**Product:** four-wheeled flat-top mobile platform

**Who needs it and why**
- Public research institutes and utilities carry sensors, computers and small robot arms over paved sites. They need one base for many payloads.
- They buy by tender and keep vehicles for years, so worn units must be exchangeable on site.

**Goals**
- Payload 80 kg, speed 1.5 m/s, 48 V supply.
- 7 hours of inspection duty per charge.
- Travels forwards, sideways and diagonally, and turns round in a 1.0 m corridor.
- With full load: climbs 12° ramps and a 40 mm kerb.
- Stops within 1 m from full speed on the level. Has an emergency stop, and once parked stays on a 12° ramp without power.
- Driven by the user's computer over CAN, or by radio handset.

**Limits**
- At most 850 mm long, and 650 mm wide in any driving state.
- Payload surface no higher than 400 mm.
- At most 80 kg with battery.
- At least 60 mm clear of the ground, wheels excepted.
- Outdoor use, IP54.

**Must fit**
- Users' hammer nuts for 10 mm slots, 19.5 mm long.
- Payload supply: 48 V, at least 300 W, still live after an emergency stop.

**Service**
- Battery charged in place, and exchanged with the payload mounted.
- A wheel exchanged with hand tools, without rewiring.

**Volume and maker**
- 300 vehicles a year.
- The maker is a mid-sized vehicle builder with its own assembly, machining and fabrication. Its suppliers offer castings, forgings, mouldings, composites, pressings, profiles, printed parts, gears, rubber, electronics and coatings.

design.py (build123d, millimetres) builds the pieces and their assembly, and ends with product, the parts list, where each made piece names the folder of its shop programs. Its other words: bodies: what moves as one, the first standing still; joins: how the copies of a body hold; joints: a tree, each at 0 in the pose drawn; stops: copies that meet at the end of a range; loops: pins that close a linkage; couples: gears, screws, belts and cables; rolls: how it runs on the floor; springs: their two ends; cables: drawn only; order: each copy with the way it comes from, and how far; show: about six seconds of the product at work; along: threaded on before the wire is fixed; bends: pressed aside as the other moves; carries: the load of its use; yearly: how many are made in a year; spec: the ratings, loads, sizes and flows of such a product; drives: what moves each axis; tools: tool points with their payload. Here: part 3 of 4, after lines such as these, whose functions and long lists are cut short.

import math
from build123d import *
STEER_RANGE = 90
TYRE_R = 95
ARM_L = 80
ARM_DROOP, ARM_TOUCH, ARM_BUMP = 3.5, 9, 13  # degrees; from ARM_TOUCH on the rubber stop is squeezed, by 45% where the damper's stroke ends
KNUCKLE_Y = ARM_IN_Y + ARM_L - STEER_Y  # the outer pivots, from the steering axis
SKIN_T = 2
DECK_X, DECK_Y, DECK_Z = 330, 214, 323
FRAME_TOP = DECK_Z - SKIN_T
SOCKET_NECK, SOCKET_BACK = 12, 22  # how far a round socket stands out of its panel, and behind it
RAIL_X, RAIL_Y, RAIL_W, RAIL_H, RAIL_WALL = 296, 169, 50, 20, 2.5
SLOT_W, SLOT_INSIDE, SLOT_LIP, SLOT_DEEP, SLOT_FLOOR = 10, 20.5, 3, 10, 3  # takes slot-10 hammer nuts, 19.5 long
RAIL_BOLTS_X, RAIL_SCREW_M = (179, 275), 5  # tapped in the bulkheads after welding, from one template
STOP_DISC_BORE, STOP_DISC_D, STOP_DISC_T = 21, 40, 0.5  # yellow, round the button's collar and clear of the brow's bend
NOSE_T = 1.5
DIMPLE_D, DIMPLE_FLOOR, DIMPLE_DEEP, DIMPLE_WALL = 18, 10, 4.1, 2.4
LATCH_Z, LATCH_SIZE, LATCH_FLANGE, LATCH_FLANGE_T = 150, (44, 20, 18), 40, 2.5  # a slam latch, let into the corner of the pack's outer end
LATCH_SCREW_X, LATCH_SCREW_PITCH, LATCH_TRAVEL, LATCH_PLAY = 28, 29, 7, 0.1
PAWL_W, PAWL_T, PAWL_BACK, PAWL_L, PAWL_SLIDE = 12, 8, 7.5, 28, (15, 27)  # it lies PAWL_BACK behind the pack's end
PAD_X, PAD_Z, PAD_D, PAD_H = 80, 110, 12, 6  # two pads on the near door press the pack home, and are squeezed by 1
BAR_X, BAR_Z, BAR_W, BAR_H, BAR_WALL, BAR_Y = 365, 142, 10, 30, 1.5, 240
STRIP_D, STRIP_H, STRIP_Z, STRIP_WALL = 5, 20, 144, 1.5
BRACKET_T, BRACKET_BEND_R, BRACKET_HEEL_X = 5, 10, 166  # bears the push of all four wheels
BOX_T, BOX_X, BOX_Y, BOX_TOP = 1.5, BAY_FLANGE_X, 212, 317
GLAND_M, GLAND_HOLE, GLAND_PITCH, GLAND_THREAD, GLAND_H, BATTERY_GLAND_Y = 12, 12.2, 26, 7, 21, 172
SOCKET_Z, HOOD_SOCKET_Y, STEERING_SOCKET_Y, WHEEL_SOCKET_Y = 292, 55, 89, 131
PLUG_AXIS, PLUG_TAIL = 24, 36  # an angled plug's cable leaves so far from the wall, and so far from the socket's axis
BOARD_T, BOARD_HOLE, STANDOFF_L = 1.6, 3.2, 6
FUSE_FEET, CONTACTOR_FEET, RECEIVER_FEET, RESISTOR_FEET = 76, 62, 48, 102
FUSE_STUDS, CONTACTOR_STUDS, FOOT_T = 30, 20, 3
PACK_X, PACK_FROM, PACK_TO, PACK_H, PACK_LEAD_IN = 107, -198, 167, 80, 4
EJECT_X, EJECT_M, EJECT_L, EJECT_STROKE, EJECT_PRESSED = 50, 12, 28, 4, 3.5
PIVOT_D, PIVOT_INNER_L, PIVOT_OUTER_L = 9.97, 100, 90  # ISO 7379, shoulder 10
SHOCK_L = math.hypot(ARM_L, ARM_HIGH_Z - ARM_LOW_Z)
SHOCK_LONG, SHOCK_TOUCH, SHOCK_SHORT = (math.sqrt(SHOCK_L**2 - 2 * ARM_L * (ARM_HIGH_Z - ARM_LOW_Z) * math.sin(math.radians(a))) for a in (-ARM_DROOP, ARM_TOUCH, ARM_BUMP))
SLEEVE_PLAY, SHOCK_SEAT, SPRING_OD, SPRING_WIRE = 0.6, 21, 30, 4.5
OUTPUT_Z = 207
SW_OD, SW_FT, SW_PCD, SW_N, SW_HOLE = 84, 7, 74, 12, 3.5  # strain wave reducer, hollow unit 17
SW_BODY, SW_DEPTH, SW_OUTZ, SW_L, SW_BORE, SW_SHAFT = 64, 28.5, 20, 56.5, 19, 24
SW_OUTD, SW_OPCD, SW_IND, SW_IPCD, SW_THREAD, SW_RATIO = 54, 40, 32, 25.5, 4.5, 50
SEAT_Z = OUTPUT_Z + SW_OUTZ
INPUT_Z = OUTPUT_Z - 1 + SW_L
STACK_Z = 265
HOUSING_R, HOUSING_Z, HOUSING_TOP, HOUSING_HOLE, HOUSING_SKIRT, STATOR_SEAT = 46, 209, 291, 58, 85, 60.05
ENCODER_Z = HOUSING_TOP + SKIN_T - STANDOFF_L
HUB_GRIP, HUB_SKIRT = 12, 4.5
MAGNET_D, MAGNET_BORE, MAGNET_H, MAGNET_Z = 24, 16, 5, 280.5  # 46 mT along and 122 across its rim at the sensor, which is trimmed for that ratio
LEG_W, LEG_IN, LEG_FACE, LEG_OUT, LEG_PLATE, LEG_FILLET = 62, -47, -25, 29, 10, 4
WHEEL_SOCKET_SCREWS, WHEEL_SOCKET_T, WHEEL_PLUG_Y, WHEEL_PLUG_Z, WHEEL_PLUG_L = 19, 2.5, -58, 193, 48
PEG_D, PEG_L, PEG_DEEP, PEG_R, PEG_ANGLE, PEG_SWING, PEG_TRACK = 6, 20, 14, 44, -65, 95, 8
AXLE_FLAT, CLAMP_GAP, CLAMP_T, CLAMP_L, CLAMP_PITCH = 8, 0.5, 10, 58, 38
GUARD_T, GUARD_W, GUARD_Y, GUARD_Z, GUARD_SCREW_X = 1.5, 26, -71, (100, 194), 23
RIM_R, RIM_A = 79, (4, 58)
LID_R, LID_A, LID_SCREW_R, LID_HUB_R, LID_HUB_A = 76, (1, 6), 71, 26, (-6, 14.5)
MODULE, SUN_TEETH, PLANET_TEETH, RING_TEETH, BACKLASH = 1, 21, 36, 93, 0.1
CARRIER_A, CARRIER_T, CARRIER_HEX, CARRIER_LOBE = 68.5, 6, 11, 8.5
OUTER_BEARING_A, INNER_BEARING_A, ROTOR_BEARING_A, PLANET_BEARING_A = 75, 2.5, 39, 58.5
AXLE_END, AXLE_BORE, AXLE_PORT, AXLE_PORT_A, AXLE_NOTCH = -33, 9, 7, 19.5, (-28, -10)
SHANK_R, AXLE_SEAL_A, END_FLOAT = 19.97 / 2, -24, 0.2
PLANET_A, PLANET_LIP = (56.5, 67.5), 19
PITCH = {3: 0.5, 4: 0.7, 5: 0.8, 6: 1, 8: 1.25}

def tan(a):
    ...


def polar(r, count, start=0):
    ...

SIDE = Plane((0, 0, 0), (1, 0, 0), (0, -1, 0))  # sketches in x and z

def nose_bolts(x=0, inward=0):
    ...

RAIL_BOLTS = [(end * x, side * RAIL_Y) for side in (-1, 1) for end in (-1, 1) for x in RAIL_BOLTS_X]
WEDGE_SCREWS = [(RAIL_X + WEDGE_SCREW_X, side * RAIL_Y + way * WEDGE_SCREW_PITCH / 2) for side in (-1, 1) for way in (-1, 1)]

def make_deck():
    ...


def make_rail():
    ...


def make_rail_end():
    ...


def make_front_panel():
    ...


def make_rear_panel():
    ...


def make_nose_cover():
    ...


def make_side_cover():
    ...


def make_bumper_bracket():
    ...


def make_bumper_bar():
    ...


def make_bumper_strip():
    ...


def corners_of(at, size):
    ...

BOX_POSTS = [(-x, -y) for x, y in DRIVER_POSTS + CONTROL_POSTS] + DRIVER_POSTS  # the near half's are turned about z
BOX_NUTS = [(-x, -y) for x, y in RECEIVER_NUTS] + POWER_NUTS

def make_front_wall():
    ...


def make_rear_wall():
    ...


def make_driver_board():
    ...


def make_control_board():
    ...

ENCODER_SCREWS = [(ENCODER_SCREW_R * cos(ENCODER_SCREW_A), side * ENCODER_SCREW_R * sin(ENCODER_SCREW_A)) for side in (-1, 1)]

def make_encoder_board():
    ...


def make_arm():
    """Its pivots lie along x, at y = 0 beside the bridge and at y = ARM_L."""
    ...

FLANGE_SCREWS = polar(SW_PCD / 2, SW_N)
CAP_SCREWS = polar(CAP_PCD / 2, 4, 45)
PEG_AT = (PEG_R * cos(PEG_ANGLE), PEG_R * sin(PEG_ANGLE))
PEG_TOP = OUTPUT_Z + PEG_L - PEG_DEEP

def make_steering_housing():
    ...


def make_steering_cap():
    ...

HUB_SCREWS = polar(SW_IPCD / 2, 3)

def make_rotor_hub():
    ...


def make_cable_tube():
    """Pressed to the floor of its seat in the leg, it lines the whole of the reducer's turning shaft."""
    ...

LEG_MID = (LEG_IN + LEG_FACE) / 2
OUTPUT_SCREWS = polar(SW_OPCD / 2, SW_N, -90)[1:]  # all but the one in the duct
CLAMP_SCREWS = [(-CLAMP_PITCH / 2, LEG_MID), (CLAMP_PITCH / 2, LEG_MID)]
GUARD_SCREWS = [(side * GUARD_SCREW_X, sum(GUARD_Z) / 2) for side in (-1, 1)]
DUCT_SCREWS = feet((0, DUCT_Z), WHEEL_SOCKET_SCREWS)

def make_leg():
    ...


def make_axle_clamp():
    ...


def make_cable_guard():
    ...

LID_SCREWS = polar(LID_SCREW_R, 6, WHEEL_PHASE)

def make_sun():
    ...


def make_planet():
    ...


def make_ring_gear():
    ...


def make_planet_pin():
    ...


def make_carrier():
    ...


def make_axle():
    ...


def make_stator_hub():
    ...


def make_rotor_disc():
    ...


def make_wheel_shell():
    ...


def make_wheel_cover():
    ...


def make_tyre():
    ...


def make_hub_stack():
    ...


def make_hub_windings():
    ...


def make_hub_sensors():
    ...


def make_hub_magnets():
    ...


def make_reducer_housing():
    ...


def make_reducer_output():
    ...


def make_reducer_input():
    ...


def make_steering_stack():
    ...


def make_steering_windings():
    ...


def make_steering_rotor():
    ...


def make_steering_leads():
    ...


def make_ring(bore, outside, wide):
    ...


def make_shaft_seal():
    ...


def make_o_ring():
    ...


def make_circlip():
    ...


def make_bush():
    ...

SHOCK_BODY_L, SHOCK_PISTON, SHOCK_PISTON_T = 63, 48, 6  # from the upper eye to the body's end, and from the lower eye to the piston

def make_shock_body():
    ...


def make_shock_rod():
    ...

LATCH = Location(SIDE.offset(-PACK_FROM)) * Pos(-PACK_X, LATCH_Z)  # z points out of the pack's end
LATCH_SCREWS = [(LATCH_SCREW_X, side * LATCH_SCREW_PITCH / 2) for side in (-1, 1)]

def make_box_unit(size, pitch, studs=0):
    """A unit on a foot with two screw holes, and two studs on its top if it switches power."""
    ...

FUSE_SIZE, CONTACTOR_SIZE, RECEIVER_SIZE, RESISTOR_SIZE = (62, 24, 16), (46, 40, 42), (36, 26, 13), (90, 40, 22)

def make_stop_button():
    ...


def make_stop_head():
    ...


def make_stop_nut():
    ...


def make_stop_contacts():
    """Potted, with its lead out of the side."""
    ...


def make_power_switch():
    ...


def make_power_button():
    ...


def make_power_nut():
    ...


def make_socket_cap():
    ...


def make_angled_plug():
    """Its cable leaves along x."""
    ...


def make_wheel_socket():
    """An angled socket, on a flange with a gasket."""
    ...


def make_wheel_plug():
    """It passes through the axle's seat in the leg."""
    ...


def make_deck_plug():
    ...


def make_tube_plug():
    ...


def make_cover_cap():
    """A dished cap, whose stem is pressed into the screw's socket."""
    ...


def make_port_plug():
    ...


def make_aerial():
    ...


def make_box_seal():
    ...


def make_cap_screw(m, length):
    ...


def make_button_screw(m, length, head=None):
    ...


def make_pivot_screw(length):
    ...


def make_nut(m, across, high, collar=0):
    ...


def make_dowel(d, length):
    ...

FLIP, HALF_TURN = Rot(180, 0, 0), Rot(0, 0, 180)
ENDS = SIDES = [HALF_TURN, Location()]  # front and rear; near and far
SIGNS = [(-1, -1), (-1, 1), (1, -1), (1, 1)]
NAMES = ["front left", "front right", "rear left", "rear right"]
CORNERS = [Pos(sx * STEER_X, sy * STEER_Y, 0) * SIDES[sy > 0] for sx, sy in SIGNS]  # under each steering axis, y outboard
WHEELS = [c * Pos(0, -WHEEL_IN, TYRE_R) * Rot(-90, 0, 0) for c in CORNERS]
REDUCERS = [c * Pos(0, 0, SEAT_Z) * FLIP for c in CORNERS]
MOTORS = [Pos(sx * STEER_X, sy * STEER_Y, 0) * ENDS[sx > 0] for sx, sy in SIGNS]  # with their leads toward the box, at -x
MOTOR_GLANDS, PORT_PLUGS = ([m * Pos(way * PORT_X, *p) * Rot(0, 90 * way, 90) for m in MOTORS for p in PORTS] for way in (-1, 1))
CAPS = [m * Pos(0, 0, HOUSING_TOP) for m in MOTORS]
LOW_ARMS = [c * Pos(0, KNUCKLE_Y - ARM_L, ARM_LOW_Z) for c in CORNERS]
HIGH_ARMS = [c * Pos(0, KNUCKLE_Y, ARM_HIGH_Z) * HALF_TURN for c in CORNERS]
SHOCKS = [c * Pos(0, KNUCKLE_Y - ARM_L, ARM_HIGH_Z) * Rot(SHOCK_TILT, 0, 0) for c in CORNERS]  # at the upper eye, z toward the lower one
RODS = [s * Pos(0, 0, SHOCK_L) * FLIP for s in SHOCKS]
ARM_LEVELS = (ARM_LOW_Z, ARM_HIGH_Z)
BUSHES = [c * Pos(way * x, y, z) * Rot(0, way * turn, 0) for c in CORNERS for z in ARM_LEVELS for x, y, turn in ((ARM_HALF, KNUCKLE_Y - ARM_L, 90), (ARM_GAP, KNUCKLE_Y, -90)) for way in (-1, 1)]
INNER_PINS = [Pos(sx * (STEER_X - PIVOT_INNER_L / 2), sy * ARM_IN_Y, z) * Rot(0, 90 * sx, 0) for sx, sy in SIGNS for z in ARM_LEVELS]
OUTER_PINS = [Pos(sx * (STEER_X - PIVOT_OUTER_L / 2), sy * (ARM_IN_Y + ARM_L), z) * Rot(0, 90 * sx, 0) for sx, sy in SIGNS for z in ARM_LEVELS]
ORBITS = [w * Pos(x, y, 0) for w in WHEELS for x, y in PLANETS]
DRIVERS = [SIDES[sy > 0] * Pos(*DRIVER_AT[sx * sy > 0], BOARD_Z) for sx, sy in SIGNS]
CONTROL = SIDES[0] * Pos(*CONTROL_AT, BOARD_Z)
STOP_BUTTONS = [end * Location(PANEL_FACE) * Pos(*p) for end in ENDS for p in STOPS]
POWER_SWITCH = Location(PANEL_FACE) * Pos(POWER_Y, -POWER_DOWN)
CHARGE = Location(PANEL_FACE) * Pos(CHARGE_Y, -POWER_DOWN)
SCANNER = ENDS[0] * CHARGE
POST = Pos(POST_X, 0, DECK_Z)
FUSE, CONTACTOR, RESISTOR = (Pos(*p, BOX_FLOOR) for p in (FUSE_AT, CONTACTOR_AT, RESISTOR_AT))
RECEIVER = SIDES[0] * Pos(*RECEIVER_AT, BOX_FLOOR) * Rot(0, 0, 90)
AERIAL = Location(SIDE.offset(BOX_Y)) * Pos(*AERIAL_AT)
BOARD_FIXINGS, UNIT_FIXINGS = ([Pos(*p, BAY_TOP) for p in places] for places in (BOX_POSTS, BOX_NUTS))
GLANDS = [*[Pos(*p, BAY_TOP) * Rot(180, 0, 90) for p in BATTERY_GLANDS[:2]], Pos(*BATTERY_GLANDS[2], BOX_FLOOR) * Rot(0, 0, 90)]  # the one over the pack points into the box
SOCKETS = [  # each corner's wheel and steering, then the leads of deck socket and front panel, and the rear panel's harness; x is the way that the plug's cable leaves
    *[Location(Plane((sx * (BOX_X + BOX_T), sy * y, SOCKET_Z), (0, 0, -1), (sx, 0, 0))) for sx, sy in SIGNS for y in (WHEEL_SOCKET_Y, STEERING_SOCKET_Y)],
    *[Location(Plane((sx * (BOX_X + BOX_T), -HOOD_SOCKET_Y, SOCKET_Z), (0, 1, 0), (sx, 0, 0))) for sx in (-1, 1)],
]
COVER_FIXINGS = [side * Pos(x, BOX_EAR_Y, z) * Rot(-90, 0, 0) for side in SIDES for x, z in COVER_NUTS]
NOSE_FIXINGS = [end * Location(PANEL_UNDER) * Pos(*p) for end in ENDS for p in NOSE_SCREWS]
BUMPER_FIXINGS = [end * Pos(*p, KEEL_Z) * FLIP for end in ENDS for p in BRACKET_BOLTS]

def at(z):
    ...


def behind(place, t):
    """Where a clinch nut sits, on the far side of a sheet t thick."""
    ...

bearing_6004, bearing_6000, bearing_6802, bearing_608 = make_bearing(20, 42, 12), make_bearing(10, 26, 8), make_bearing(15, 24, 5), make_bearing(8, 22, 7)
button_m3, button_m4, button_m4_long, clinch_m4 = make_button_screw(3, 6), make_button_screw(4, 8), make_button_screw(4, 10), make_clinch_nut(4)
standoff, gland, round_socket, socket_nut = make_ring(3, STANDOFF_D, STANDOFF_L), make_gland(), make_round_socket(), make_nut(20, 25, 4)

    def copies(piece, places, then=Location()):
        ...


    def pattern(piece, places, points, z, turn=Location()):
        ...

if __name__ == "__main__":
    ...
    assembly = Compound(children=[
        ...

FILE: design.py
        ENDS[0] * make_front_wall(),  # Front box wall-1
        ENDS[1] * make_rear_wall(),  # Rear box wall-1
        *copies(standoff, BOARD_FIXINGS),  # Board standoff
        *copies(clinch_m4, UNIT_FIXINGS, FLIP),  # Unit nut
        *copies(clinch_m4, [behind(p, BOX_T) for p in COVER_FIXINGS]),  # Cover nut
        *copies(gland, GLANDS),  # Cable gland
        *copies(make_nut(GLAND_M, 18, 5), [behind(p, BOX_T) for p in GLANDS]),  # Cable gland nut
        *copies(round_socket, SOCKETS),  # Box socket
        *copies(socket_nut, [behind(p, BOX_T) for p in SOCKETS]),  # Box socket nut
        *copies(make_angled_plug(), SOCKETS),  # Box plug
        AERIAL * make_aerial(),  # Aerial-1
        behind(AERIAL, BOX_T) * make_nut(6.35, 8, 2),  # Aerial nut-1
        *copies(make_driver_board(), DRIVERS),  # Driver board
        CONTROL * make_control_board(),  # Control board-1
        *copies(button_m3, BOARD_FIXINGS, at(STANDOFF_L + BOARD_T)),  # Board screw
        FUSE * make_box_unit(FUSE_SIZE, FUSE_FEET, FUSE_STUDS),  # Fuse-1
        CONTACTOR * make_box_unit(CONTACTOR_SIZE, CONTACTOR_FEET, CONTACTOR_STUDS),  # Contactor-1
        RECEIVER * make_box_unit(RECEIVER_SIZE, RECEIVER_FEET),  # Receiver-1
        RESISTOR * make_box_unit(RESISTOR_SIZE, RESISTOR_FEET),  # Brake resistor-1
        *copies(button_m4, UNIT_FIXINGS, at(BOX_T + FOOT_T)),  # Unit screw
        at(FRAME_TOP) * make_deck(),  # Deck-1
        at(FRAME_TOP) * make_box_seal(),  # Box seal-1
        *copies(make_rail(), SIDES, Pos(0, RAIL_Y, DECK_Z)),  # Rail
        *pattern(make_cap_screw(RAIL_SCREW_M, 10), [Location()], RAIL_BOLTS, DECK_Z + SLOT_FLOOR),  # Rail screw
        *pattern(make_rail_end(), ENDS, [(RAIL_X, -RAIL_Y), (RAIL_X, RAIL_Y)], DECK_Z),  # Rail end
        *pattern(make_button_screw(2.9, 13, (5.5, 2.4, 2)), ENDS, WEDGE_SCREWS, FRAME_TOP - SKIN_T, FLIP),  # Rail end screw
        ENDS[0] * make_front_panel(),  # Front panel-1
        ENDS[1] * make_rear_panel(),  # Rear panel-1
        *copies(clinch_m4, [behind(p, SKIN_T) for p in NOSE_FIXINGS]),  # Panel nut
        *copies(make_nose_cover(), ENDS),  # Nose cover
        *copies(button_m4, NOSE_FIXINGS, at(NOSE_T)),  # Nose screw
        *copies(button_m4, [end * p for end in ENDS for p in nose_bolts()]),  # Ear screw
        *copies(make_ring(STOP_DISC_BORE, STOP_DISC_D, STOP_DISC_T), STOP_BUTTONS),  # Stop disc
        *copies(make_stop_button(), STOP_BUTTONS),  # Stop button
        *copies(make_stop_head(), STOP_BUTTONS),  # Stop button head
        *copies(make_stop_nut(), STOP_BUTTONS),  # Stop button nut
        *copies(make_stop_contacts(), STOP_BUTTONS),  # Stop button contacts
        POWER_SWITCH * make_power_switch(),  # Power switch-1
        POWER_SWITCH * make_power_button(),  # Power switch button-1
        POWER_SWITCH * make_power_nut(),  # Power switch nut-1
        CHARGE * round_socket,  # Charge socket-1
        behind(CHARGE, SKIN_T) * socket_nut,  # Charge socket nut-1
        CHARGE * make_socket_cap(),  # Charge socket cap-1
        SCANNER * round_socket,  # Scanner socket-1
        behind(SCANNER, SKIN_T) * socket_nut,  # Scanner socket nut-1
        SCANNER * make_socket_cap(),  # Scanner socket cap-1
        POST * round_socket,  # Deck socket-1
        behind(POST, SKIN_T) * socket_nut,  # Deck socket nut-1
        POST * make_deck_plug(),  # Deck plug-1
        *copies(make_side_cover(), SIDES),  # Side cover
        *copies(button_m4, COVER_FIXINGS, at(DIMPLE_WALL)),  # Cover screw
        *copies(make_cover_cap(), COVER_FIXINGS, at(DIMPLE_WALL)),  # Cover cap
        *copies(make_bumper_bracket(), ENDS),  # Bumper bracket
        *copies(make_bumper_bar(), ENDS, Pos(BAR_X, 0, BAR_Z)),  # Bumper bar
        *copies(make_bumper_strip(), ENDS, Pos(BAR_X + BAR_W / 2, 0, STRIP_Z)),  # Bumper strip
        *copies(make_tube_plug(), [end * Pos(BAR_X, way * BAR_Y, BAR_Z) * Rot(-90 * way, 0, 0) for end in ENDS for way in (-1, 1)]),  # Bar plug
        *copies(make_button_screw(6, 12), BUMPER_FIXINGS, at(BRACKET_T)),  # Bumper screw
        *copies(make_arm(), [arm for pair in zip(LOW_ARMS, HIGH_ARMS) for arm in pair]),  # Suspension arm
        *copies(make_bush(), BUSHES),  # Bush
        *copies(make_pivot_screw(PIVOT_INNER_L), INNER_PINS),  # Inner pivot
        *copies(make_pivot_screw(PIVOT_OUTER_L), OUTER_PINS),  # Outer pivot
        *copies(make_nut(8, 13, 6.8, 2.4), INNER_PINS, FLIP),  # Inner pivot nut
        *copies(make_nut(8, 13, 6.8, 2.4), OUTER_PINS, FLIP),  # Outer pivot nut
        *copies(make_shock_body(), SHOCKS),  # Damper body
        *copies(make_shock_rod(), RODS),  # Damper rod
        *copies(make_ring(8, 17, SHOCK_TOUCH - SHOCK_BODY_L - SHOCK_SEAT), RODS, at(SHOCK_SEAT)),  # Bump stop
        *copies(make_ring(SPRING_OD - 2 * SPRING_WIRE, SPRING_OD, SHOCK_L - 2 * SHOCK_SEAT), SHOCKS, at(SHOCK_SEAT)),  # Coil spring
        *copies(make_steering_housing(), CORNERS),  # Steering housing
        *copies(make_steering_stack(), MOTORS, at(STACK_Z)),  # Steering stator
        *copies(make_steering_windings(), MOTORS, at(STACK_Z)),  # Steering windings
        *copies(make_steering_leads(), MOTORS, at(STACK_Z)),  # Steering Hall board
        *copies(make_steering_rotor(), CORNERS, at(STACK_Z)),  # Steering rotor
        *copies(make_rotor_hub(), CORNERS, at(INPUT_Z)),  # Rotor hub
        *pattern(make_cap_screw(3, 16), CORNERS, HUB_SCREWS, INPUT_Z + HUB_GRIP),  # Rotor hub screw
        *copies(make_reducer_housing(), REDUCERS),  # Reducer housing
        *copies(make_reducer_output(), REDUCERS),  # Reducer output
        *copies(make_reducer_input(), REDUCERS),  # Reducer input
        *pattern(make_cap_screw(3, 12), REDUCERS, FLANGE_SCREWS, SW_FT),  # Flange screw
        *copies(make_steering_cap(), CAPS),  # Steering cap
        *pattern(button_m4_long, CORNERS, CAP_SCREWS, HOUSING_TOP + SKIN_T),  # Cap screw
        *pattern(standoff, CAPS, ENCODER_SCREWS, SKIN_T, FLIP),  # Encoder standoff
        *copies(make_encoder_board(), MOTORS, at(ENCODER_Z) * FLIP),  # Encoder board
        *pattern(button_m3, MOTORS, ENCODER_SCREWS, ENCODER_Z - BOARD_T, FLIP),  # Encoder screw
        *copies(gland, MOTOR_GLANDS),  # Motor gland
        *copies(make_port_plug(), PORT_PLUGS),  # Port plug
        *copies(make_leg(), CORNERS),  # Wheel leg
        *pattern(make_cap_screw(3, 14), CORNERS, OUTPUT_SCREWS, OUTPUT_Z - LEG_PLATE, FLIP),  # Leg screw
        *copies(make_dowel(PEG_D, PEG_L), CORNERS, Pos(*PEG_AT, PEG_TOP - PEG_L)),  # Stop peg
        *copies(make_cable_tube(), CORNERS),  # Cable tube
        *copies(make_ring(MAGNET_BORE, MAGNET_D, MAGNET_H), CORNERS, at(MAGNET_Z)),  # Encoder magnet
        *copies(make_wheel_socket(), CORNERS),  # Wheel socket
        *pattern(make_button_screw(3, 8), [c * Location(SIDE) for c in CORNERS], DUCT_SCREWS, WHEEL_SOCKET_T - LEG_IN),  # Wheel socket screw
        *copies(make_wheel_plug(), CORNERS, Pos(0, WHEEL_PLUG_Y, WHEEL_PLUG_Z)),  # Wheel plug

        *copies(make_axle_clamp(), CORNERS, Pos(0, LEG_MID, TYRE_R - AXLE_FLAT - CLAMP_T)),  # Axle clamp
        *pattern(make_cap_screw(6, 25), CORNERS, CLAMP_SCREWS, TYRE_R - AXLE_FLAT - CLAMP_T, FLIP),  # Clamp screw
        *copies(make_cable_guard(), CORNERS),  # Cable guard
        *pattern(button_m4_long, [c * Location(SIDE) for c in CORNERS], GUARD_SCREWS, GUARD_T - LEG_IN),  # Guard screw
        *copies(make_axle(), WHEELS),  # Axle
        *copies(make_ring(AXLE_PORT - 0.6, AXLE_PORT - 0.05, 10), WHEELS, at(AXLE_PORT_A) * Rot(-90, 0, 0) * at(AXLE_BORE / 2 - 1)),  # Lead sleeve
        *copies(make_ring(6, AXLE_BORE + 0.6, 10), WHEELS, at(AXLE_SEAL_A)),  # Cable seal
        *copies(make_stator_hub(), WHEELS),  # Stator hub
        *copies(make_hub_stack(), WHEELS),  # Hub stator
        *copies(make_hub_windings(), WHEELS),  # Hub windings
        *copies(make_hub_sensors(), WHEELS),  # Hub Hall board
        *copies(make_hub_magnets(), WHEELS),  # Magnet ring
        *copies(make_rotor_disc(), WHEELS),  # Rotor disc
        *pattern(bearing_6802[0], [w * at(a) for w in WHEELS for a in (0, 5)], [(0, 0)], ROTOR_BEARING_A),  # Rotor bearing inner
        *pattern(bearing_6802[1], [w * at(a) for w in WHEELS for a in (0, 5)], [(0, 0)], ROTOR_BEARING_A),  # Rotor bearing outer
        *copies(make_sun(), WHEELS),  # Sun gear
        *copies(make_carrier(), WHEELS, at(CARRIER_A)),  # Planet carrier
        *copies(make_planet_pin(), ORBITS),  # Planet pin
        *copies(make_planet(), ORBITS, Rot(0, 0, 180 / PLANET_TEETH)),  # Planet gear
        *copies(bearing_608[0], ORBITS, at(PLANET_BEARING_A)),  # Planet bearing inner
        *copies(bearing_608[1], ORBITS, at(PLANET_BEARING_A)),  # Planet bearing outer
        *copies(make_circlip(), ORBITS, at(PLANET_BEARING_A - 0.8)),  # Planet circlip
        *copies(make_ring_gear(), WHEELS, Rot(0, 0, 180 / RING_TEETH)),  # Ring gear
        *copies(make_wheel_shell(), WHEELS),  # Wheel shell
        *copies(make_tyre(), WHEELS),  # Tyre
        *copies(bearing_6000[0], WHEELS, at(OUTER_BEARING_A)),  # Shell bearing inner
        *copies(bearing_6000[1], WHEELS, at(OUTER_BEARING_A)),  # Shell bearing outer
        *copies(make_o_ring(), WHEELS, at(LID_A[1] + 0.8)),  # Cover O-ring
        *copies(make_wheel_cover(), WHEELS),  # Wheel cover
        *copies(bearing_6004[0], WHEELS, at(INNER_BEARING_A)),  # Cover bearing inner
        *copies(bearing_6004[1], WHEELS, at(INNER_BEARING_A)),  # Cover bearing outer
        *copies(make_shaft_seal(), WHEELS, at(LID_HUB_A[0])),  # Shaft seal
        *pattern(make_cap_screw(5, 16), WHEELS, LID_SCREWS, LID_A[0], FLIP),  # Wheel screw
    ])


# ---------------------------------------------------------------- the product

BLACK, ANODISED, SCREW_BLACK = "black paint", "black anodised", "blackened steel"
STEEL, SHEET, ALLOY = "mild steel S235", "aluminium 5052-H32", "aluminium 6061-T6"
TOUGH_STEEL, GEAR_STEEL, STRONG_ALLOY = "alloy steel 42CrMo4", "case-hardening steel 16MnCr5", "aluminium 7075-T6"
MADE = {
    "Spine": (STEEL, BLACK), "Inner bulkhead": (STEEL, BLACK), "Outer bulkhead": (STEEL, BLACK), "Keel": (STEEL, BLACK), "Battery bay": (STEEL, BLACK),
    "Right cheek": (STEEL, BLACK), "Left cheek": (STEEL, BLACK), "Battery stop": (STEEL, BLACK), "Bulkhead spacer": (STEEL, BLACK), "Battery door": (STEEL, BLACK),
    "Electronics box": (STEEL, BLACK), "Front box wall": (STEEL, BLACK), "Rear box wall": (STEEL, BLACK),
    "Deck": (SHEET, BLACK), "Front panel": (SHEET, BLACK), "Rear panel": (SHEET, BLACK),
    "Nose cover": (STEEL, BLACK), "Rail": ("aluminium 6063-T6", ANODISED), "Rail end": ("ASA", "black plastic"), "Side cover": ("ASA", "black plastic"),
    "Bumper bracket": ("structural steel S355", BLACK), "Bumper bar": (STEEL, BLACK), "Bumper strip": ("rubber EPDM", "black rubber"),
    "Suspension arm": (STRONG_ALLOY, ANODISED), "Steering housing": (ALLOY, ANODISED), "Steering cap": (SHEET, ANODISED), "Rotor hub": (ALLOY, "aluminium"),
    "Wheel leg": (STRONG_ALLOY, ANODISED), "Cable tube": (ALLOY, "aluminium"), "Axle clamp": (TOUGH_STEEL, BLACK), "Cable guard": (STEEL, BLACK),
    "Axle": (TOUGH_STEEL, "steel"), "Stator hub": (ALLOY, "aluminium"), "Rotor disc": (ALLOY, "aluminium"), "Sun gear": (GEAR_STEEL, "steel"),
    "Planet carrier": (TOUGH_STEEL, "steel"), "Planet pin": ("steel C45", "steel"), "Planet gear": (GEAR_STEEL, "steel"), "Ring gear": ("steel C45", "steel"),
    "Wheel shell": ("aluminium A356", BLACK), "Wheel cover": ("aluminium A356", BLACK), "Tyre": ("rubber NR", "black rubber"),
    "Driver board": ("FR4", "green"), "Control board": ("FR4", "green"), "Encoder board": ("FR4", "green"),
}
STANDARD = {  # machine screws go in with medium thread locker, and the pivots have lock nuts
    "ISO7380 M3x6": ["Board screw", "Encoder screw"], "ISO7380 M3x8": ["Wheel socket screw"], "ISO7380 M4x10": ["Cap screw", "Guard screw"], "ISO7380 M6x12": ["Bumper screw"],
    "ISO7380 M4x8": ["Socket screw", "Door screw", "Unit screw", "Nose screw", "Ear screw", "Cover screw", "Latch screw"],
    "ISO4762 M3x12": ["Flange screw"], "ISO4762 M3x14": ["Leg screw"], "ISO4762 M3x16": ["Rotor hub screw"], "ISO4762 M5x10": ["Rail screw"], "ISO4762 M5x16": ["Wheel screw"],
    "ISO4762 M6x25": ["Clamp screw"], "TAPPING 2.9x13": ["Rail end screw"], "ISO7040 M8": ["Inner pivot nut", "Outer pivot nut"],
    "CLINCH M4": ["Door nut", "Unit nut", "Cover nut", "Panel nut"], "CLINCH M6": ["Bumper nut"], "STANDOFF M3x6": ["Board standoff", "Encoder standoff"],
    "ISO4032 M12": ["Ejector nut"], "ISO2338 8x24": ["Guide pin"],
}
BEARINGS = {"Rotor": 6802, "Planet": 608, "Shell": 6000, "Cover": 6004}
REDUCER = "strain wave reducer, hollow unit 17, 50 to 1, 16 N m, bore 19, crossed roller bearing for 124 N m of tilt in running"
STEERING_MOTOR = "frameless brushless servo motor 60 x 10, bore 33, 48 V, 0.5 N m, 4000 rpm, with Hall board and short leads"
HUB_MOTOR = "frameless outer-rotor brushless motor 108 x 20, 48 V 350 W, 700 rpm, 4.8 N m, Hall sensors"
DAMPER = "coil-over damper, 100 between eyes, two-rate spring 30 and 73 N/mm, 63 free, second rate from 57, rubber stop 8 long"
STOP_BUTTON = "emergency stop button 16 mm, 30 mm red head, twist release, 2 NC, potted contact block with its lead, IP67"
POWER_BUTTON = "panel push button 19 mm, latching, flush, 5 A, potted, with its lead, IP67"
DECK_SOCKET = "circular panel socket M20, 4 poles, 15 A, IP67, with blanking plug"
CHARGE_SOCKET = "circular panel socket M20, 2 poles, 20 A, IP67, with its screw cap"
SCANNER_SOCKET = "circular panel socket M20, 6 poles, 5 A, IP67, with a screw cap that bridges both stop loops"
BOX_SOCKET = "keyed circular panel socket M20 with its angled plug, 3 poles of 20 A and 10 for signals, IP67"
WHEEL_SOCKET = "keyed angled flange socket M15 with gasket and its plug, 3 poles of 15 A and 5 for signals, IP67"
PACK_SOCKET = "blind-mating battery connector with floating contacts, 2 poles of 60 A and 4 for signals, IP67"
LATCH_UNIT = "flush slam latch 44 x 40 with a finger slide and a sprung, bevelled pawl, travel 7"
EJECTOR = "spring plunger M12 x 28, pin, slot, steel, 12 to 53 N"
GLAND = "black nylon cable gland M12 x 1.5 with sealing ring and locknut, for 3.5 to 7 mm, IP68"
AERIAL_UNIT = "stub aerial 2.4 GHz for a panel, 1/4-36 stud with O-ring, IP67, with its coaxial lead"


def unit(name, material, finish, grams, *threads, **more):
    return {"bought": name, "material": material, "finish": finish, "grams": grams, **({"threads": list(threads)} if threads else {}), **more}


def thread(male, d, pitch, start, end, place=(0, 0)):
    return {"male": male, "d": d, "pitch": pitch, "from": [*place, start], "to": [*place, end]}


SOCKET_THREADS = thread(True, 20, 1, 0, -14), thread(True, 22, 1, SOCKET_NECK, 3)
SOCKET_NUT_THREAD, COUPLING_THREAD = thread(False, 20, 1, 0, 4), thread(False, 22, 1, SOCKET_NECK, 2)
GLAND_SCREWS_IN = thread(True, GLAND_M, 1.5, 0, -GLAND_THREAD)
LATCH_THREADS = [{"male": False, "d": 4, "pitch": PITCH[4], "from": [x - PACK_X, PACK_FROM, LATCH_Z + z], "to": [x - PACK_X, PACK_FROM + 8, LATCH_Z + z]} for x, z in LATCH_SCREWS]
UNITS = {
    "Reducer housing": unit(REDUCER, "alloy steel", "grey steel", 680),
    "Reducer output": unit(REDUCER, "bearing steel", "bright steel", 200, *[thread(False, 3, 0.5, SW_OUTZ, SW_OUTZ - SW_THREAD, p) for p in polar(SW_OPCD / 2, SW_N)]),
    "Reducer input": unit(REDUCER, "alloy steel", "bright steel", 120, *[thread(False, 3, 0.5, SEAT_Z - INPUT_Z, SEAT_Z - INPUT_Z + SW_THREAD, p) for p in polar(SW_IPCD / 2, 6)]),
    "Steering stator": unit(STEERING_MOTOR, "laminated silicon steel", "steel", 67.9),
    "Steering windings": unit(STEERING_MOTOR, "copper, potted", "copper", 70),
    "Steering Hall board": unit(STEERING_MOTOR, "copper wire in ptfe, glass-epoxy board", "green", 2.4),
    "Steering rotor": unit(STEERING_MOTOR, "steel ring with neodymium magnets", "nickel", 53.6),
    "Hub stator": unit(HUB_MOTOR, "laminated silicon steel", "steel", 570),
    "Hub windings": unit(HUB_MOTOR, "copper", "copper", 400),
    "Hub Hall board": unit(HUB_MOTOR, "glass-epoxy board", "green", 3),
    "Magnet ring": unit(HUB_MOTOR, "steel ring with neodymium magnets", "nickel", 480),
    "Encoder magnet": unit("ring magnet 24 x 16 x 5, N42SH, magnetised across its diameter", "neodymium", "nickel", 9.4),
    "Damper body": unit(DAMPER, "aluminium", BLACK, 55),
    "Damper rod": unit(DAMPER, "steel", "chrome", 85),
    "Bump stop": unit(DAMPER, "rubber", "black rubber", 2),
    "Coil spring": unit(DAMPER, "spring steel", BLACK, 95),
    "Bush": unit("flanged composite bush 10 x 12 x 9, flange 18", "steel with a bronze and PTFE lining", "steel", 3.4),
    "Inner pivot": unit("shoulder screw 10 x 100, M8, ISO 7379, 12.9", "alloy steel", SCREW_BLACK, 76, thread(True, 8, 1.25, -2.8, -13)),
    "Outer pivot": unit("shoulder screw 10 x 90, M8, ISO 7379, 12.9", "alloy steel", SCREW_BLACK, 70, thread(True, 8, 1.25, -2.8, -13)),
    "Shaft seal": unit("rotary shaft seal 20 x 35 x 7, type A, nbr", "rubber NBR", "black rubber", 10),
    "Cover O-ring": {"bought": "ORING 130x2", "material": "rubber NBR"},
    "Planet circlip": unit("shaft circlip DIN 471 8 x 0.8, groove 7.6 x 0.9", "spring steel", SCREW_BLACK, 0.2, flexible=True),
    "Stop peg": unit("hardened dowel pin 6 m6 x 20, steel, ISO 8734", "hardened steel, 60 HRC", "ground steel", 4.4),
    "Box seal": unit("self-adhesive closed-cell EPDM foam tape 10 x 6, laid as a frame", "foam", "black rubber", 11),
    "Cable seal": unit("rubber sealing sleeve for a 6 mm cable in a 9 mm bore, 10 long", "rubber NBR", "black rubber", 0.5),
    "Cable gland": unit(GLAND, "pa6", "black plastic", 3.9, GLAND_SCREWS_IN),
    "Cable gland nut": unit(GLAND, "pa6", "black plastic", 1, thread(False, GLAND_M, 1.5, 0, 5)),
    "Aerial": unit(AERIAL_UNIT, "nickel brass in a TPE sleeve", "black plastic", 5, thread(True, 6.35, 0.706, 0, -8)),
    "Aerial nut": unit(AERIAL_UNIT, "nickel brass", "nickel", 0.4, thread(False, 6.35, 0.706, 0, 2)),
    "Motor gland": unit("black nylon cable gland M12 x 1.5 with sealing ring, for 3.5 to 7 mm, IP68", "pa6", "black plastic", 3.9, GLAND_SCREWS_IN),
    "Port plug": unit("black nylon blanking plug M12 x 1.5 with sealing ring, IP68", "pa6", "black plastic", 1.3, GLAND_SCREWS_IN),
    "Box socket": unit(BOX_SOCKET, "PA6", "black plastic", 18, *SOCKET_THREADS),
    "Box socket nut": unit(BOX_SOCKET, "PA6", "black plastic", 2, SOCKET_NUT_THREAD),
    "Box plug": unit(BOX_SOCKET, "PA6", "black plastic", 28, COUPLING_THREAD),
    "Wheel socket": unit(WHEEL_SOCKET, "zinc", "nickel", 20, thread(True, 15, 1, WHEEL_PLUG_Z - 10, WHEEL_PLUG_Z - 1, (0, WHEEL_PLUG_Y))),
    "Wheel plug": unit(WHEEL_SOCKET, "PA6", "black plastic", 16, thread(False, 15, 1, -1, -10)),
    "Cover cap": unit("press-in cap 16 for a 2.5 hexagon socket", "LDPE", "black plastic", 0.2),
    "Door pad": {"bought": f"FOOT {PAD_D}x{PAD_H}", "finish": "black rubber"},
    "Lead sleeve": unit("insulating bush 7 x 6.4 x 10", "PA6", "white plastic", 0.1),
    "Bar plug": unit("ribbed plug for rectangular tube 30 x 10", "LDPE", "black plastic", 2.5),
    "Battery": unit("LiFePO4 battery pack 48 V 24 Ah, 50 A, IP65, with protection board, thermistor and CAN gauge", "steel case", BLACK, 12000, *LATCH_THREADS),
    "Battery socket": unit(PACK_SOCKET, "PA6-GF30", "black plastic", 19),
    "Battery contact": unit(PACK_SOCKET, "brass, gold plated", "gold", 3),
    "Battery data pin": unit(PACK_SOCKET, "brass, gold plated", "gold", 0.2),
    "Latch body": unit(LATCH_UNIT, "zinc", BLACK, 60),
    "Latch pin": unit(LATCH_UNIT, "stainless steel 304", "stainless steel", 38),
    "Ejector body": unit(EJECTOR, "steel", SCREW_BLACK, 15.4, thread(True, EJECT_M, 1.75, -EJECT_L, 0)),
    "Ejector pin": unit(EJECTOR, "hardened steel", SCREW_BLACK, 2.2),
    "Fuse": unit("bolt-down fuse 50 A 58 V in its holder", "PBT", "black plastic", 45),
    "Contactor": unit("DC contactor 60 A 60 V, coil 12 V 2 W", "PBT", "black plastic", 180),
    "Brake resistor": unit("aluminium-housed brake resistor 2.2 ohm, 150 W, 1.5 kW for 3 s, with its leads", "aluminium", "aluminium", 190),
    "Receiver": unit("radio receiver 2.4 GHz, S.BUS, 5 V", "ABS", "black plastic", 15),
    "Stop button": unit(STOP_BUTTON, "pa6", "black plastic", 5, thread(True, 16, 1, -9.5, -0.5)),
    "Stop button head": unit(STOP_BUTTON, "pa6", "red plastic", 6),
    "Stop disc": unit("self-adhesive yellow disc 40 x 21 x 0.5 for an emergency stop button", "ABS", "yellow plastic", 0.5),
    "Stop button nut": unit(STOP_BUTTON, "pa6", "grey plastic", 1.5, thread(False, 16, 1, -5.9, -SKIN_T)),
    "Stop button contacts": unit(STOP_BUTTON, "pa6", "grey plastic", 14),
    "Power switch": unit(POWER_BUTTON, "stainless steel 304", "stainless steel", 21.6, thread(True, 19, 1, 0, -16)),
    "Power switch button": unit(POWER_BUTTON, "stainless steel 304", "stainless steel", 3.6),
    "Power switch nut": unit(POWER_BUTTON, "nickel brass", "nickel", 4.2, thread(False, 19, 1, -SKIN_T, -5)),
    "Deck socket": unit(DECK_SOCKET, "PA6", "black plastic", 18, *SOCKET_THREADS),
    "Deck socket nut": unit(DECK_SOCKET, "PA6", "black plastic", 2, SOCKET_NUT_THREAD),
    "Deck plug": unit(DECK_SOCKET, "PA6", "black plastic", 22, COUPLING_THREAD),
    "Charge socket": unit(CHARGE_SOCKET, "PA6", "black plastic", 18, *SOCKET_THREADS),
    "Charge socket nut": unit(CHARGE_SOCKET, "PA6", "black plastic", 2, SOCKET_NUT_THREAD),
    "Charge socket cap": unit(CHARGE_SOCKET, "PA6", "black plastic", 4, COUPLING_THREAD),
    "Scanner socket": unit(SCANNER_SOCKET, "PA6", "black plastic", 18, *SOCKET_THREADS),
    "Scanner socket nut": unit(SCANNER_SOCKET, "PA6", "black plastic", 2, SOCKET_NUT_THREAD),
    "Scanner socket cap": unit(SCANNER_SOCKET, "PA6", "black plastic", 6, COUPLING_THREAD),
}
PIECES = {
    **{name: {"folder": name.lower().replace(" ", "_"), "material": material, "finish": finish} for name, (material, finish) in MADE.items()},
    **{name: {"bought": size, "finish": SCREW_BLACK if "screw" in name else "steel"} for size, names in STANDARD.items() for name in names},
    **{f"{name} bearing {ring}": {"bought": f"BEARING {size}"} for name, size in BEARINGS.items() for ring in ("inner", "outer")},
    **UNITS,
}


def of(name, k, count=1):
    """The copies that belong to corner, side or end k."""
    return [f"{name}-{k * count + j + 1}" for j in range(count)]


def one(name, k, j=0, count=1):
    return of(name, k, count)[j]


def each(k, *names):
    return [one(name, k) for name in names]


def spot(place, *point):
    return [round(v, 3) for v in (place * Pos(*(point or (0, 0, 0)))).position]


def way_of(place, *direction):
    return [round(v, 5) for v in (place * Pos(*direction)).position - place.position]


def joined(how, base, others):
    return [[other, base, how] for other in others]


def put(copies, way=None, travel=0, **more):
    return {"put": [copies] if isinstance(copies, str) else copies, **({"from": list(way), "travel": travel} if way else {}), **more}


def group(name, *steps):
    return {"group": name, "steps": list(steps)}


def back(way):
    return [-v for v in way]


ABOVE, BELOW = (0, 0, 1), (0, 0, -1)
bodies, joins, joints, loops, couples, stops, springs, drives, corner_order = {"frame": ["Battery bay-1"]}, [], [], [], [], [], [], [], []

for k, (name, (sx, sy), corner, wheel) in enumerate(zip(NAMES, SIGNS, CORNERS, WHEELS)):
    out, along, end = (0, sy, 0), [sy, 0, 0], (sx, 0, 0)
    lower, upper, carrier, damper, rod, leg, rotor, hub, hub_rotor = (f"{name} {part}" for part in (
        "lower arm", "upper arm", "carrier", "damper", "damper rod", "leg", "steering rotor", "wheel", "hub rotor"))
    arms, bushes = of("Suspension arm", k, 2), of("Bush", k, 8)
    planets, pins, clips = of("Planet gear", k, 3), of("Planet pin", k, 3), of("Planet circlip", k, 3)
    planet_inner, planet_outer = of("Planet bearing inner", k, 3), of("Planet bearing outer", k, 3)
    rotor_inner, rotor_outer = of("Rotor bearing inner", k, 2), of("Rotor bearing outer", k, 2)
    stator = each(k, "Steering stator", "Steering windings", "Steering Hall board")
    hub_stator = each(k, "Hub stator", "Hub windings", "Hub Hall board")
    glands, port_plugs = of("Motor gland", k, 2), of("Port plug", k, 2)
    bodies |= {
        lower: [arms[0], *bushes[:4]],
        upper: [arms[1], *bushes[4:]],
        carrier: [*each(k, "Steering housing", "Reducer housing", "Steering cap", "Encoder board"), *stator, *glands, *port_plugs, *of("Flange screw", k, SW_N), *of("Cap screw", k, 4),
                  *of("Encoder standoff", k, 2), *of("Encoder screw", k, 2), *of("Outer pivot", k, 2), *of("Outer pivot nut", k, 2)],
        damper: each(k, "Damper body"),
        rod: each(k, "Damper rod", "Bump stop"),
        rotor: [*each(k, "Reducer input", "Rotor hub", "Steering rotor"), *of("Rotor hub screw", k, 3)],
        leg: [*each(k, "Wheel leg", "Reducer output", "Cable tube", "Encoder magnet", "Stop peg", "Axle clamp", "Cable guard", "Axle", "Lead sleeve", "Cable seal", "Stator hub", "Planet carrier",
                    "Shell bearing inner", "Cover bearing inner", "Wheel socket", "Wheel plug"), *hub_stator, *of("Leg screw", k, len(OUTPUT_SCREWS)), *of("Clamp screw", k, 2), *of("Guard screw", k, 2),
              *of("Wheel socket screw", k, 2), *pins, *clips, *planet_inner, *rotor_inner],
        hub: [*each(k, "Wheel shell", "Tyre", "Wheel cover", "Ring gear", "Shell bearing outer", "Cover bearing outer", "Shaft seal", "Cover O-ring"), *of("Wheel screw", k, 6)],
        hub_rotor: [*each(k, "Rotor disc", "Magnet ring", "Sun gear"), *rotor_outer],
        **{f"{name} planet {j + 1}": [planets[j], planet_outer[j]] for j in range(3)},
    }
    joins += [
        *joined("press", arms[0], bushes[:4]), *joined("press", arms[1], bushes[4:]),
        *joined("glue", one("Steering housing", k), stator[:1]), *joined("glue", stator[1], stator[2:]), *joined("glue", one("Rotor hub", k), each(k, "Steering rotor")),
        *joined("press", one("Steering cap", k), of("Encoder standoff", k, 2)),
        *joined("press", one("Wheel leg", k), each(k, "Stop peg", "Cable tube")), *joined("glue", one("Cable tube", k), each(k, "Encoder magnet")),
        *joined("press", one("Axle", k), [*each(k, "Cable seal", "Stator hub", "Planet carrier", "Shell bearing inner", "Cover bearing inner"), *rotor_inner]),
        *joined("glue", one("Stator hub", k), hub_stator[:1]), *joined("glue", one("Axle", k), each(k, "Lead sleeve")), *joined("press", one("Planet carrier", k), pins),
        *joined("glue", one("Rotor disc", k), each(k, "Magnet ring")), *joined("press", one("Rotor disc", k), [one("Sun gear", k), *rotor_outer]),
        *joined("press", one("Wheel shell", k), each(k, "Ring gear", "Shell bearing outer")), *joined("overmould", one("Wheel shell", k), each(k, "Tyre")),
        *joined("press", one("Wheel cover", k), each(k, "Cover bearing outer", "Shaft seal")),
        *[join for j in range(3) for join in ([planet_outer[j], planets[j], "press"], [planet_inner[j], pins[j], "press"], [clips[j], pins[j], "snap"])],
    ]

    def hinge(title, on, moves, place, axis, **more):
        return {"name": title, "type": "hinge", "on": on, "moves": moves, "at": place, "axis": list(axis), **more}

    low_in, high_in = (spot(corner, 0, KNUCKLE_Y - ARM_L, z) for z in ARM_LEVELS)
    low_out, high_out = (spot(corner, 0, KNUCKLE_Y, z) for z in ARM_LEVELS)
    suspension, steering, drive = f"{name} suspension", f"{name} steering", f"{name} drive"
    joints += [
        hinge(suspension, "frame", lower, low_in, along, range=[-ARM_DROOP, ARM_BUMP], holds_by="load"),
        hinge(f"{name} knuckle", lower, carrier, low_out, along),
        hinge(f"{name} upper pivot", "frame", upper, high_in, along),
        hinge(f"{name} damper eye", "frame", damper, high_in, along),
        {"name": f"{name} damper stroke", "type": "slide", "on": damper, "moves": rod, "at": high_in, "axis": way_of(SHOCKS[k], 0, 0, 1)},
        hinge(steering, carrier, leg, spot(corner, 0, 0, OUTPUT_Z), ABOVE, range=[-STEER_RANGE, STEER_RANGE]),
        hinge(f"{name} steering motor", carrier, rotor, spot(corner, 0, 0, STACK_Z), ABOVE),
        hinge(drive, leg, hub, spot(wheel, 0, 0, sum(RIM_A) / 2), (0, 1, 0)),
        hinge(f"{name} hub motor", leg, hub_rotor, spot(wheel, 0, 0, ROTOR_BEARING_A + 5), (0, 1, 0)),
        *[hinge(f"{name} planet {j + 1}", leg, f"{name} planet {j + 1}", spot(ORBITS[3 * k + j], 0, 0, sum(PLANET_A) / 2), (0, 1, 0)) for j in range(3)],
    ]
    loops += [{"between": [upper, carrier], "at": high_out, "axis": along}, {"between": [rod, carrier], "at": low_out, "axis": along}]
    stops += [{"joint": suspension, "at": angle, "between": each(k, "Damper rod", "Damper body")} for angle in (-ARM_DROOP, ARM_BUMP)]
    springs += [{"copy": one("Coil spring", k), "from": [damper, spot(SHOCKS[k], 0, 0, SHOCK_SEAT)], "to": [rod, spot(RODS[k], 0, 0, SHOCK_SEAT)]}]
    couples += [  # the planet set runs in grease
        {"follows": f"{name} steering motor", "drive": steering, "ratio": -SW_RATIO, "between": each(k, "Reducer input", "Reducer output"), "unit": True},
        *[{"follows": f"{name} planet {j + 1}", "drive": drive, "ratio": RING_TEETH / PLANET_TEETH, "between": [planets[j], one("Ring gear", k)]} for j in range(3)],
        {"follows": f"{name} hub motor", "drive": f"{name} planet 1", "ratio": -PLANET_TEETH / SUN_TEETH, "between": [one("Sun gear", k), planets[0]]},
    ]
    drives += [
        {"joint": steering, "by": each(k, "Steering stator", "Steering rotor"), "rated": 16, "peak": 34, "speed": 180, "brake": False},
        {"joint": drive, "by": each(k, "Hub stator", "Magnet ring"), "rated": 20, "peak": 30, "speed": 905, "brake": False},
    ]
    corner_order += [
        group(f"{name} core", put(one("Stator hub", k)), put(hub_stator, back(out), 30)),
        group(f"{name} rotor", put(one("Rotor disc", k)), put(one("Magnet ring", k), back(out), 20),
              *[put([rotor_inner[j], rotor_outer[j]], back(out), 45) for j in (1, 0)], put(one("Sun gear", k), out, 15)),
        *[group(f"{name} planet {j + 1}", put(planets[j]), put([planet_inner[j], planet_outer[j]], out, 15)) for j in range(3)],
        group(f"{name} planets", put(one("Planet carrier", k)), put(pins, back(out), 15), *[put(f"@{name} planet {j + 1}", back(out), 20) for j in range(3)], put(clips, back(out), 8)),
        group(f"{name} shell", put(one("Wheel shell", k)), put(one("Tyre", k), in_place="poured"),  # pressed and cured on the shell, in a mould
              put(each(k, "Shell bearing inner", "Shell bearing outer"), back(out), 90), put(one("Ring gear", k), back(out), 75)),
        group(f"{name} cover", put(one("Wheel cover", k)), put(each(k, "Cover bearing inner", "Cover bearing outer"), out, 20), put(one("Shaft seal", k), back(out), 15)),
        group(f"{name} wheel", put(one("Axle", k)), put(one("Lead sleeve", k), BELOW, 12), put(one("Cable seal", k), back(out), 25),
              put(f"@{name} core", out, 80), put(f"@{name} rotor", out, 75), put(f"@{name} planets", out, 35), put(f"@{name} shell", out, 90),
              put(one("Cover O-ring", k), back(out), 45), put(f"@{name} cover", back(out), 55), put(of("Wheel screw", k, 6), back(out), 25)),
        group(f"{name} reducer", put(each(k, "Reducer housing", "Reducer output", "Reducer input")), put(one("Rotor hub", k), ABOVE, 15),
              put(of("Rotor hub screw", k, 3), ABOVE, 25), put(one("Steering rotor", k), ABOVE, 25)),
        group(f"{name} leg", put(one("Wheel leg", k)), put(one("Stop peg", k), ABOVE, 20), put(one("Cable tube", k), ABOVE, 15),
              put(one("Wheel socket", k), back(out), 10), put(of("Wheel socket screw", k, 2), back(out), 12)),
        group(f"{name} cap", put(one("Steering cap", k)), put(of("Encoder standoff", k, 2), ABOVE, 10), put(one("Encoder board", k), BELOW, 10), put(of("Encoder screw", k, 2), BELOW, 15)),
        group(f"{name} corner", put(one("Steering housing", k)), put(stator, BELOW, 85), put(f"@{name} reducer", BELOW, 80), put(of("Flange screw", k, SW_N), BELOW, 35),
              put(f"@{name} leg", BELOW, 90), put(of("Leg screw", k, len(OUTPUT_SCREWS)), BELOW, 20), put(one("Encoder magnet", k), ABOVE, 15), put(glands, back(end), 12), put(port_plugs, end, 12),
              put(f"@{name} cap", ABOVE, 20), put(of("Cap screw", k, 4), ABOVE, 15), put(f"@{name} wheel", out, 50), put(one("Axle clamp", k), BELOW, 15), put(of("Clamp screw", k, 2), BELOW, 30),
              put(one("Wheel plug", k), BELOW, 12), put(one("Cable guard", k), back(out), 25), put(of("Guard screw", k, 2), back(out), 15)),
        *[group(f"{name} arm {j + 1}", put(arms[j]), *[put(bushes[4 * j + i], way_of(BUSHES[8 * k + 4 * j + i], 0, 0, 1), 15) for i in range(4)]) for j in range(2)],
        put(f"@{name} arm 1", out, 60), put(each(k, "Damper body", "Damper rod", "Bump stop", "Coil spring"), out, 150), put(f"@{name} arm 2", out, 150),
        put(of("Inner pivot", k, 2), end, 120), put(of("Inner pivot nut", k, 2), path=[[-28 * sx, 0, 0], [0, 0, 120]]),
        put(f"@{name} corner", BELOW, 110), put(of("Outer pivot", k, 2), end, 110), put(of("Outer pivot nut", k, 2), back(end), 20),
    ]

CHEEKS = [["Right cheek-1", "Left cheek-1"], ["Left cheek-2", "Right cheek-2"]]  # by side, from front to rear
CORNER_CHEEKS = [CHEEKS[sy > 0][sx > 0] for sx, sy in SIGNS]
WALLS, PANELS = ["Front box wall-1", "Rear box wall-1"], ["Front panel-1", "Rear panel-1"]
STANDOFFS, UNIT_NUTS = of("Board standoff", 0, len(BOX_POSTS)), of("Unit nut", 0, len(BOX_NUTS))
frame_order, wall_order, end_order, skin_order, hood_steps = [], [], [], [], []
joins += [  # all welds are MIG; the box's seams are closed all round
    *joined("weld", "Battery bay-1", ["Battery stop-1", "Electronics box-1", *CORNER_CHEEKS]),
    *joined("weld", "Battery stop-1", [*of("Guide pin", 0, 2), "Ejector nut-1"]), *joined("weld", "Electronics box-1", WALLS),
    *[[one("Door nut", k), cheek, "press"] for k, cheek in enumerate(CORNER_CHEEKS)], *joined("press", "Electronics box-1", STANDOFFS + UNIT_NUTS),
    ["Box seal-1", "Deck-1", "glue"], *joined("glue", "Battery door-1", of("Door pad", 0, 2)), *[[*each(k, "Cover cap", "Cover screw"), "press"] for k in range(len(COVER_FIXINGS))],
]
for k, way in enumerate((-1, 1)):
    end, side = (way, 0, 0), (0, way, 0)
    bulkheads = each(k, "Inner bulkhead", "Outer bulkhead")
    cover_nuts = [f"Cover nut-{j + 1}" for j, place in enumerate(COVER_FIXINGS) if place.position.X * way > 0]
    joins += [
        *joined("weld", one("Keel", k), ["Battery bay-1", *bulkheads]), *joined("weld", "Spine-1", [*bulkheads, one("Bulkhead spacer", k), WALLS[k]]), *joined("press", one("Keel", k), of("Bumper nut", k, 4)),
        *joined("weld", one("Bumper bar", k), each(k, "Bumper bracket")), *joined("glue", one("Bumper bar", k), each(k, "Bumper strip")),
        *joined("press", one("Bumper bar", k), of("Bar plug", k, 2)), *joined("press", PANELS[k], of("Panel nut", k, 2)), *joined("glue", PANELS[k], of("Stop disc", k, 2)),
        *joined("press", WALLS[k], cover_nuts),
    ]
    frame_order += [
        *[step for j, cheek in enumerate(CHEEKS[k]) for step in (group(cheek.lower(), put(cheek), put(one("Door nut", 2 * j + k), back(side), 8)), put(f"@{cheek.lower()}", side, 60))],
        group(f"keel {k + 1}", put(one("Keel", k)), put(of("Bumper nut", k, 4), ABOVE, 10)), put(f"@keel {k + 1}", end, 20), put(bulkheads[0], ABOVE, 110),
    ]
    wall_order += [group(f"wall {k + 1}", put(WALLS[k]), put(cover_nuts[:2], (0, 1, 0), 8), put(cover_nuts[2:], (0, -1, 0), 8)), put(f"@wall {k + 1}", ABOVE, 120)]
    end_order += [put(one("Bulkhead spacer", k), ABOVE, 60), put(bulkheads[1], end, 40)]
    hood_steps += [
        group(f"panel {k + 1}", put(PANELS[k]), put(of("Panel nut", k, 2), way_of(NOSE_FIXINGS[2 * k], 0, 0, -1), 8)), put(f"@panel {k + 1}", BELOW, 20),
        put(of("Rail end", k, 2), ABOVE, 15), put(of("Rail end screw", k, 4), BELOW, 15),
    ]
    skin_order += [
        put(one("Rail", k), ABOVE, 30), put(of("Rail screw", k, 4), ABOVE, 35),
        put(one("Nose cover", k), end, 50), put(of("Nose screw", k, 2), way_of(NOSE_FIXINGS[2 * k], 0, 0, 1), 15),
        *[put(screw, way_of(ENDS[k] * place, 0, 0, 1), 15) for screw, place in zip(of("Ear screw", k, 2), nose_bolts())],
        put(one("Side cover", k), side, 40), put(of("Cover screw", k, 4), side, 15), put(of("Cover cap", k, 4), side, 10),
        group(f"bumper {k + 1}", put(one("Bumper bracket", k)), put(one("Bumper bar", k), end, 15), put(one("Bumper strip", k), end, 15),
              *[put(plug, (0, way * j, 0), 20) for plug, j in zip(of("Bar plug", k, 2), (-1, 1))]),
        put(f"@bumper {k + 1}", end, 190), put(of("Bumper screw", k, 4), BELOW, 15),
    ]

OFF_PANEL, OFF_FRONT, TO_PACK = way_of(POWER_SWITCH, 0, 0, 1), way_of(SCANNER, 0, 0, 1), (0, -1, 0)
PAWL = LATCH * Pos(0, 0, -PAWL_BACK - PAWL_T / 2) * Rot(0, -90, 0)
for body, copy, place, travel in (("front far stop button", "Stop button head-1", STOP_BUTTONS[0], 4), ("front near stop button", "Stop button head-2", STOP_BUTTONS[1], 4),
                                  ("rear near stop button", "Stop button head-3", STOP_BUTTONS[2], 4), ("rear far stop button", "Stop button head-4", STOP_BUTTONS[3], 4),
                                  ("power button", "Power switch button-1", POWER_SWITCH, 2.5), ("battery latch", "Latch pin-1", PAWL, LATCH_TRAVEL)):
    bodies[body] = [copy]
    joints.append({"name": body, "type": "slide", "on": "frame", "moves": body, "at": spot(place), "axis": way_of(place, 0, 0, -1), "range": [0, travel]})
socket_order = []
for k, place in reversed(list(enumerate(SOCKETS))):  # all come up between the box and the inner bulkhead
    round_the_keel = [[0, -75, 0]] if k >= 2 * len(CORNERS) else []
    socket_order += [put(one(name, k), path=[way_of(place, 0, 0, travel), *round_the_keel, [0, 0, -SOCKET_Z]]) if travel else put(one(name, k), way_of(place, 0, 0, -1), 22)
                     for name, travel in (("Box socket", SOCKET_BACK + 1), ("Box socket nut", 0), ("Box plug", SOCKET_NECK))]
ORDER = [
    put("Battery bay-1"), group("battery stop", put("Battery stop-1"), put(of("Guide pin", 0, 2), TO_PACK, 15), put("Ejector nut-1", back(TO_PACK), 10)),
    put("@battery stop", ABOVE, 115), *frame_order,
    group("box", put("Electronics box-1"), put(STANDOFFS, BELOW, 10), put(UNIT_NUTS, BELOW, 8)), put("@box", ABOVE, 120), *wall_order,
    put("Spine-1", (1, 0, 0), 520), *end_order,
    put(["Ejector body-1", "Ejector pin-1"], back(TO_PACK), 45), put(["Battery socket-1", *of("Battery contact", 0, 2), *of("Battery data pin", 0, 4)], back(TO_PACK), 45), put(of("Socket screw", 0, 2), back(TO_PACK), 15),
    *[put(one(name, k), way_of(place, 0, 0, way), 12) for k, place in enumerate(GLANDS) for name, way in (("Cable gland", 1), ("Cable gland nut", -1))],
    put("Aerial-1", (0, -1, 0), 15), put("Aerial nut-1", (0, 1, 0), 12),
    *corner_order,
    put([*of("Driver board", 0, 4), "Control board-1"], ABOVE, 115), put(of("Board screw", 0, len(BOX_POSTS)), ABOVE, 15),
    put(["Fuse-1", "Contactor-1", "Receiver-1", "Brake resistor-1"], ABOVE, 115), put(of("Unit screw", 0, len(BOX_NUTS)), ABOVE, 15),
    *socket_order,
    group("hood", put("Deck-1"), put("Box seal-1", BELOW, 10), *hood_steps,
          *[step for k, off in enumerate([OFF_FRONT] * 2 + [OFF_PANEL] * 2) for step in (put(one("Stop disc", k), off, 10),
                                                put(each(k, "Stop button", "Stop button head"), off, 20), put(one("Stop button nut", k), back(off), 12),
                                                put(one("Stop button contacts", k), back(off), 10))],
          put(["Power switch-1", "Power switch button-1"], OFF_PANEL, 45), put("Power switch nut-1", back(OFF_PANEL), 40),
          put("Charge socket-1", OFF_PANEL, 30), put("Charge socket nut-1", back(OFF_PANEL), 25), put("Charge socket cap-1", OFF_PANEL, 15),
          put("Scanner socket-1", OFF_FRONT, 30), put("Scanner socket nut-1", back(OFF_FRONT), 25), put("Scanner socket cap-1", OFF_FRONT, 15),
          put("Deck socket-1", ABOVE, 30), put("Deck socket nut-1", BELOW, 25), put("Deck plug-1", ABOVE, 20)),
    put("@hood", ABOVE, 110), *skin_order,
    group("pack", put("Battery-1"), put(["Latch body-1", "Latch pin-1"], TO_PACK, 25), put(of("Latch screw", 0, 2), TO_PACK, 12)),
    put("@pack", TO_PACK, 410, aside={"Latch pin-1": [LATCH_TRAVEL, 0, 0]}),
    group("near door", put("Battery door-1"), put(of("Door pad", 0, 2), back(TO_PACK), 10)), put("@near door", TO_PACK, 20), put("Battery door-2", back(TO_PACK), 20),
    *[put(one("Door screw", k), (0, sy, 0), 15) for k, (sx, sy) in enumerate(SIGNS)],
]


def cable(d, *stations, finish="black rubber", bend=3.05):
    """A cable through corner points, each with the body that carries it; every corner is a bend of so many diameters' radius."""
    on, points = [body for body, _ in stations], [Vector(*p) for _, p in stations]
    ways = [(b - a).normalized() for a, b in zip(points, points[1:])]
    through = [(on[0], points[0], ways[0])]
    for body, p, m, n in zip(on[1:], points[1:], ways, ways[1:]):
        lead = bend * d * tan(m.get_angle(n) / 2)
        through += [(body, p - m * lead, m), (body, p + n * lead, n)]
    through.append((on[-1], points[-1], ways[-1]))
    return {"d": d, "finish": finish, "through": [[body, [round(v, 2) for v in p], [round(v, 4) for v in n]] for body, p, n in through]}


def fixed(*points):
    return [("frame", p) for p in points]


def arch(d, start, end, z, finish="black rubber"):
    """A cable from one upright plug to another, over what lies between."""
    return cable(d, *fixed(start, (*start[:2], z), (*end[:2], z), end), finish=finish)


POWER_PLUG_H, SIGNAL_PLUG_H = 12, 8
GUARD_CABLE_Y, LOOP_X, LOOP_Z = -66, BOX_X + BOX_T + PLUG_AXIS, (212, 204)  # the motor cables hang in loops, which take up the spring's travel
LOOP_D, LOOP_BEND, LOOP_BELLY = 6, 4, (13, 0)  # they flex, so they bend on 4 diameters, and the wheel's narrower loop bellies outboard
CORE_D, CORE_PITCH, CORES_Z = 1.8, 2, 288.5  # 1 mm2 in ETFE
CORES = list(zip(corners_of((0, 0), (CORE_PITCH, CORE_PITCH)), ("yellow plastic", "green plastic", "blue plastic", "black plastic")))  # three phases and the Hall lead


def socket_of(board, place, high=SIGNAL_PLUG_H, aside=0):
    return spot(board, place[0] + aside, place[1], BOARD_T + high)


def tail_of(socket):
    return spot(socket, PLUG_TAIL, 0, PLUG_AXIS)


def pigtail(d, socket, offset, plug, z, finish="black rubber"):
    """A lead from the back of a wall's socket, offset in y and z, to an upright plug, which it nears at the height z."""
    start = Vector(*spot(socket, 0, 0, -SOCKET_BACK)) + Vector(0, *offset)
    return cable(d, *fixed(start, start + Vector(*way_of(socket, 0, 0, -3.5 * d)), (*plug[:2], z), plug), finish=finish)


CABLES = []
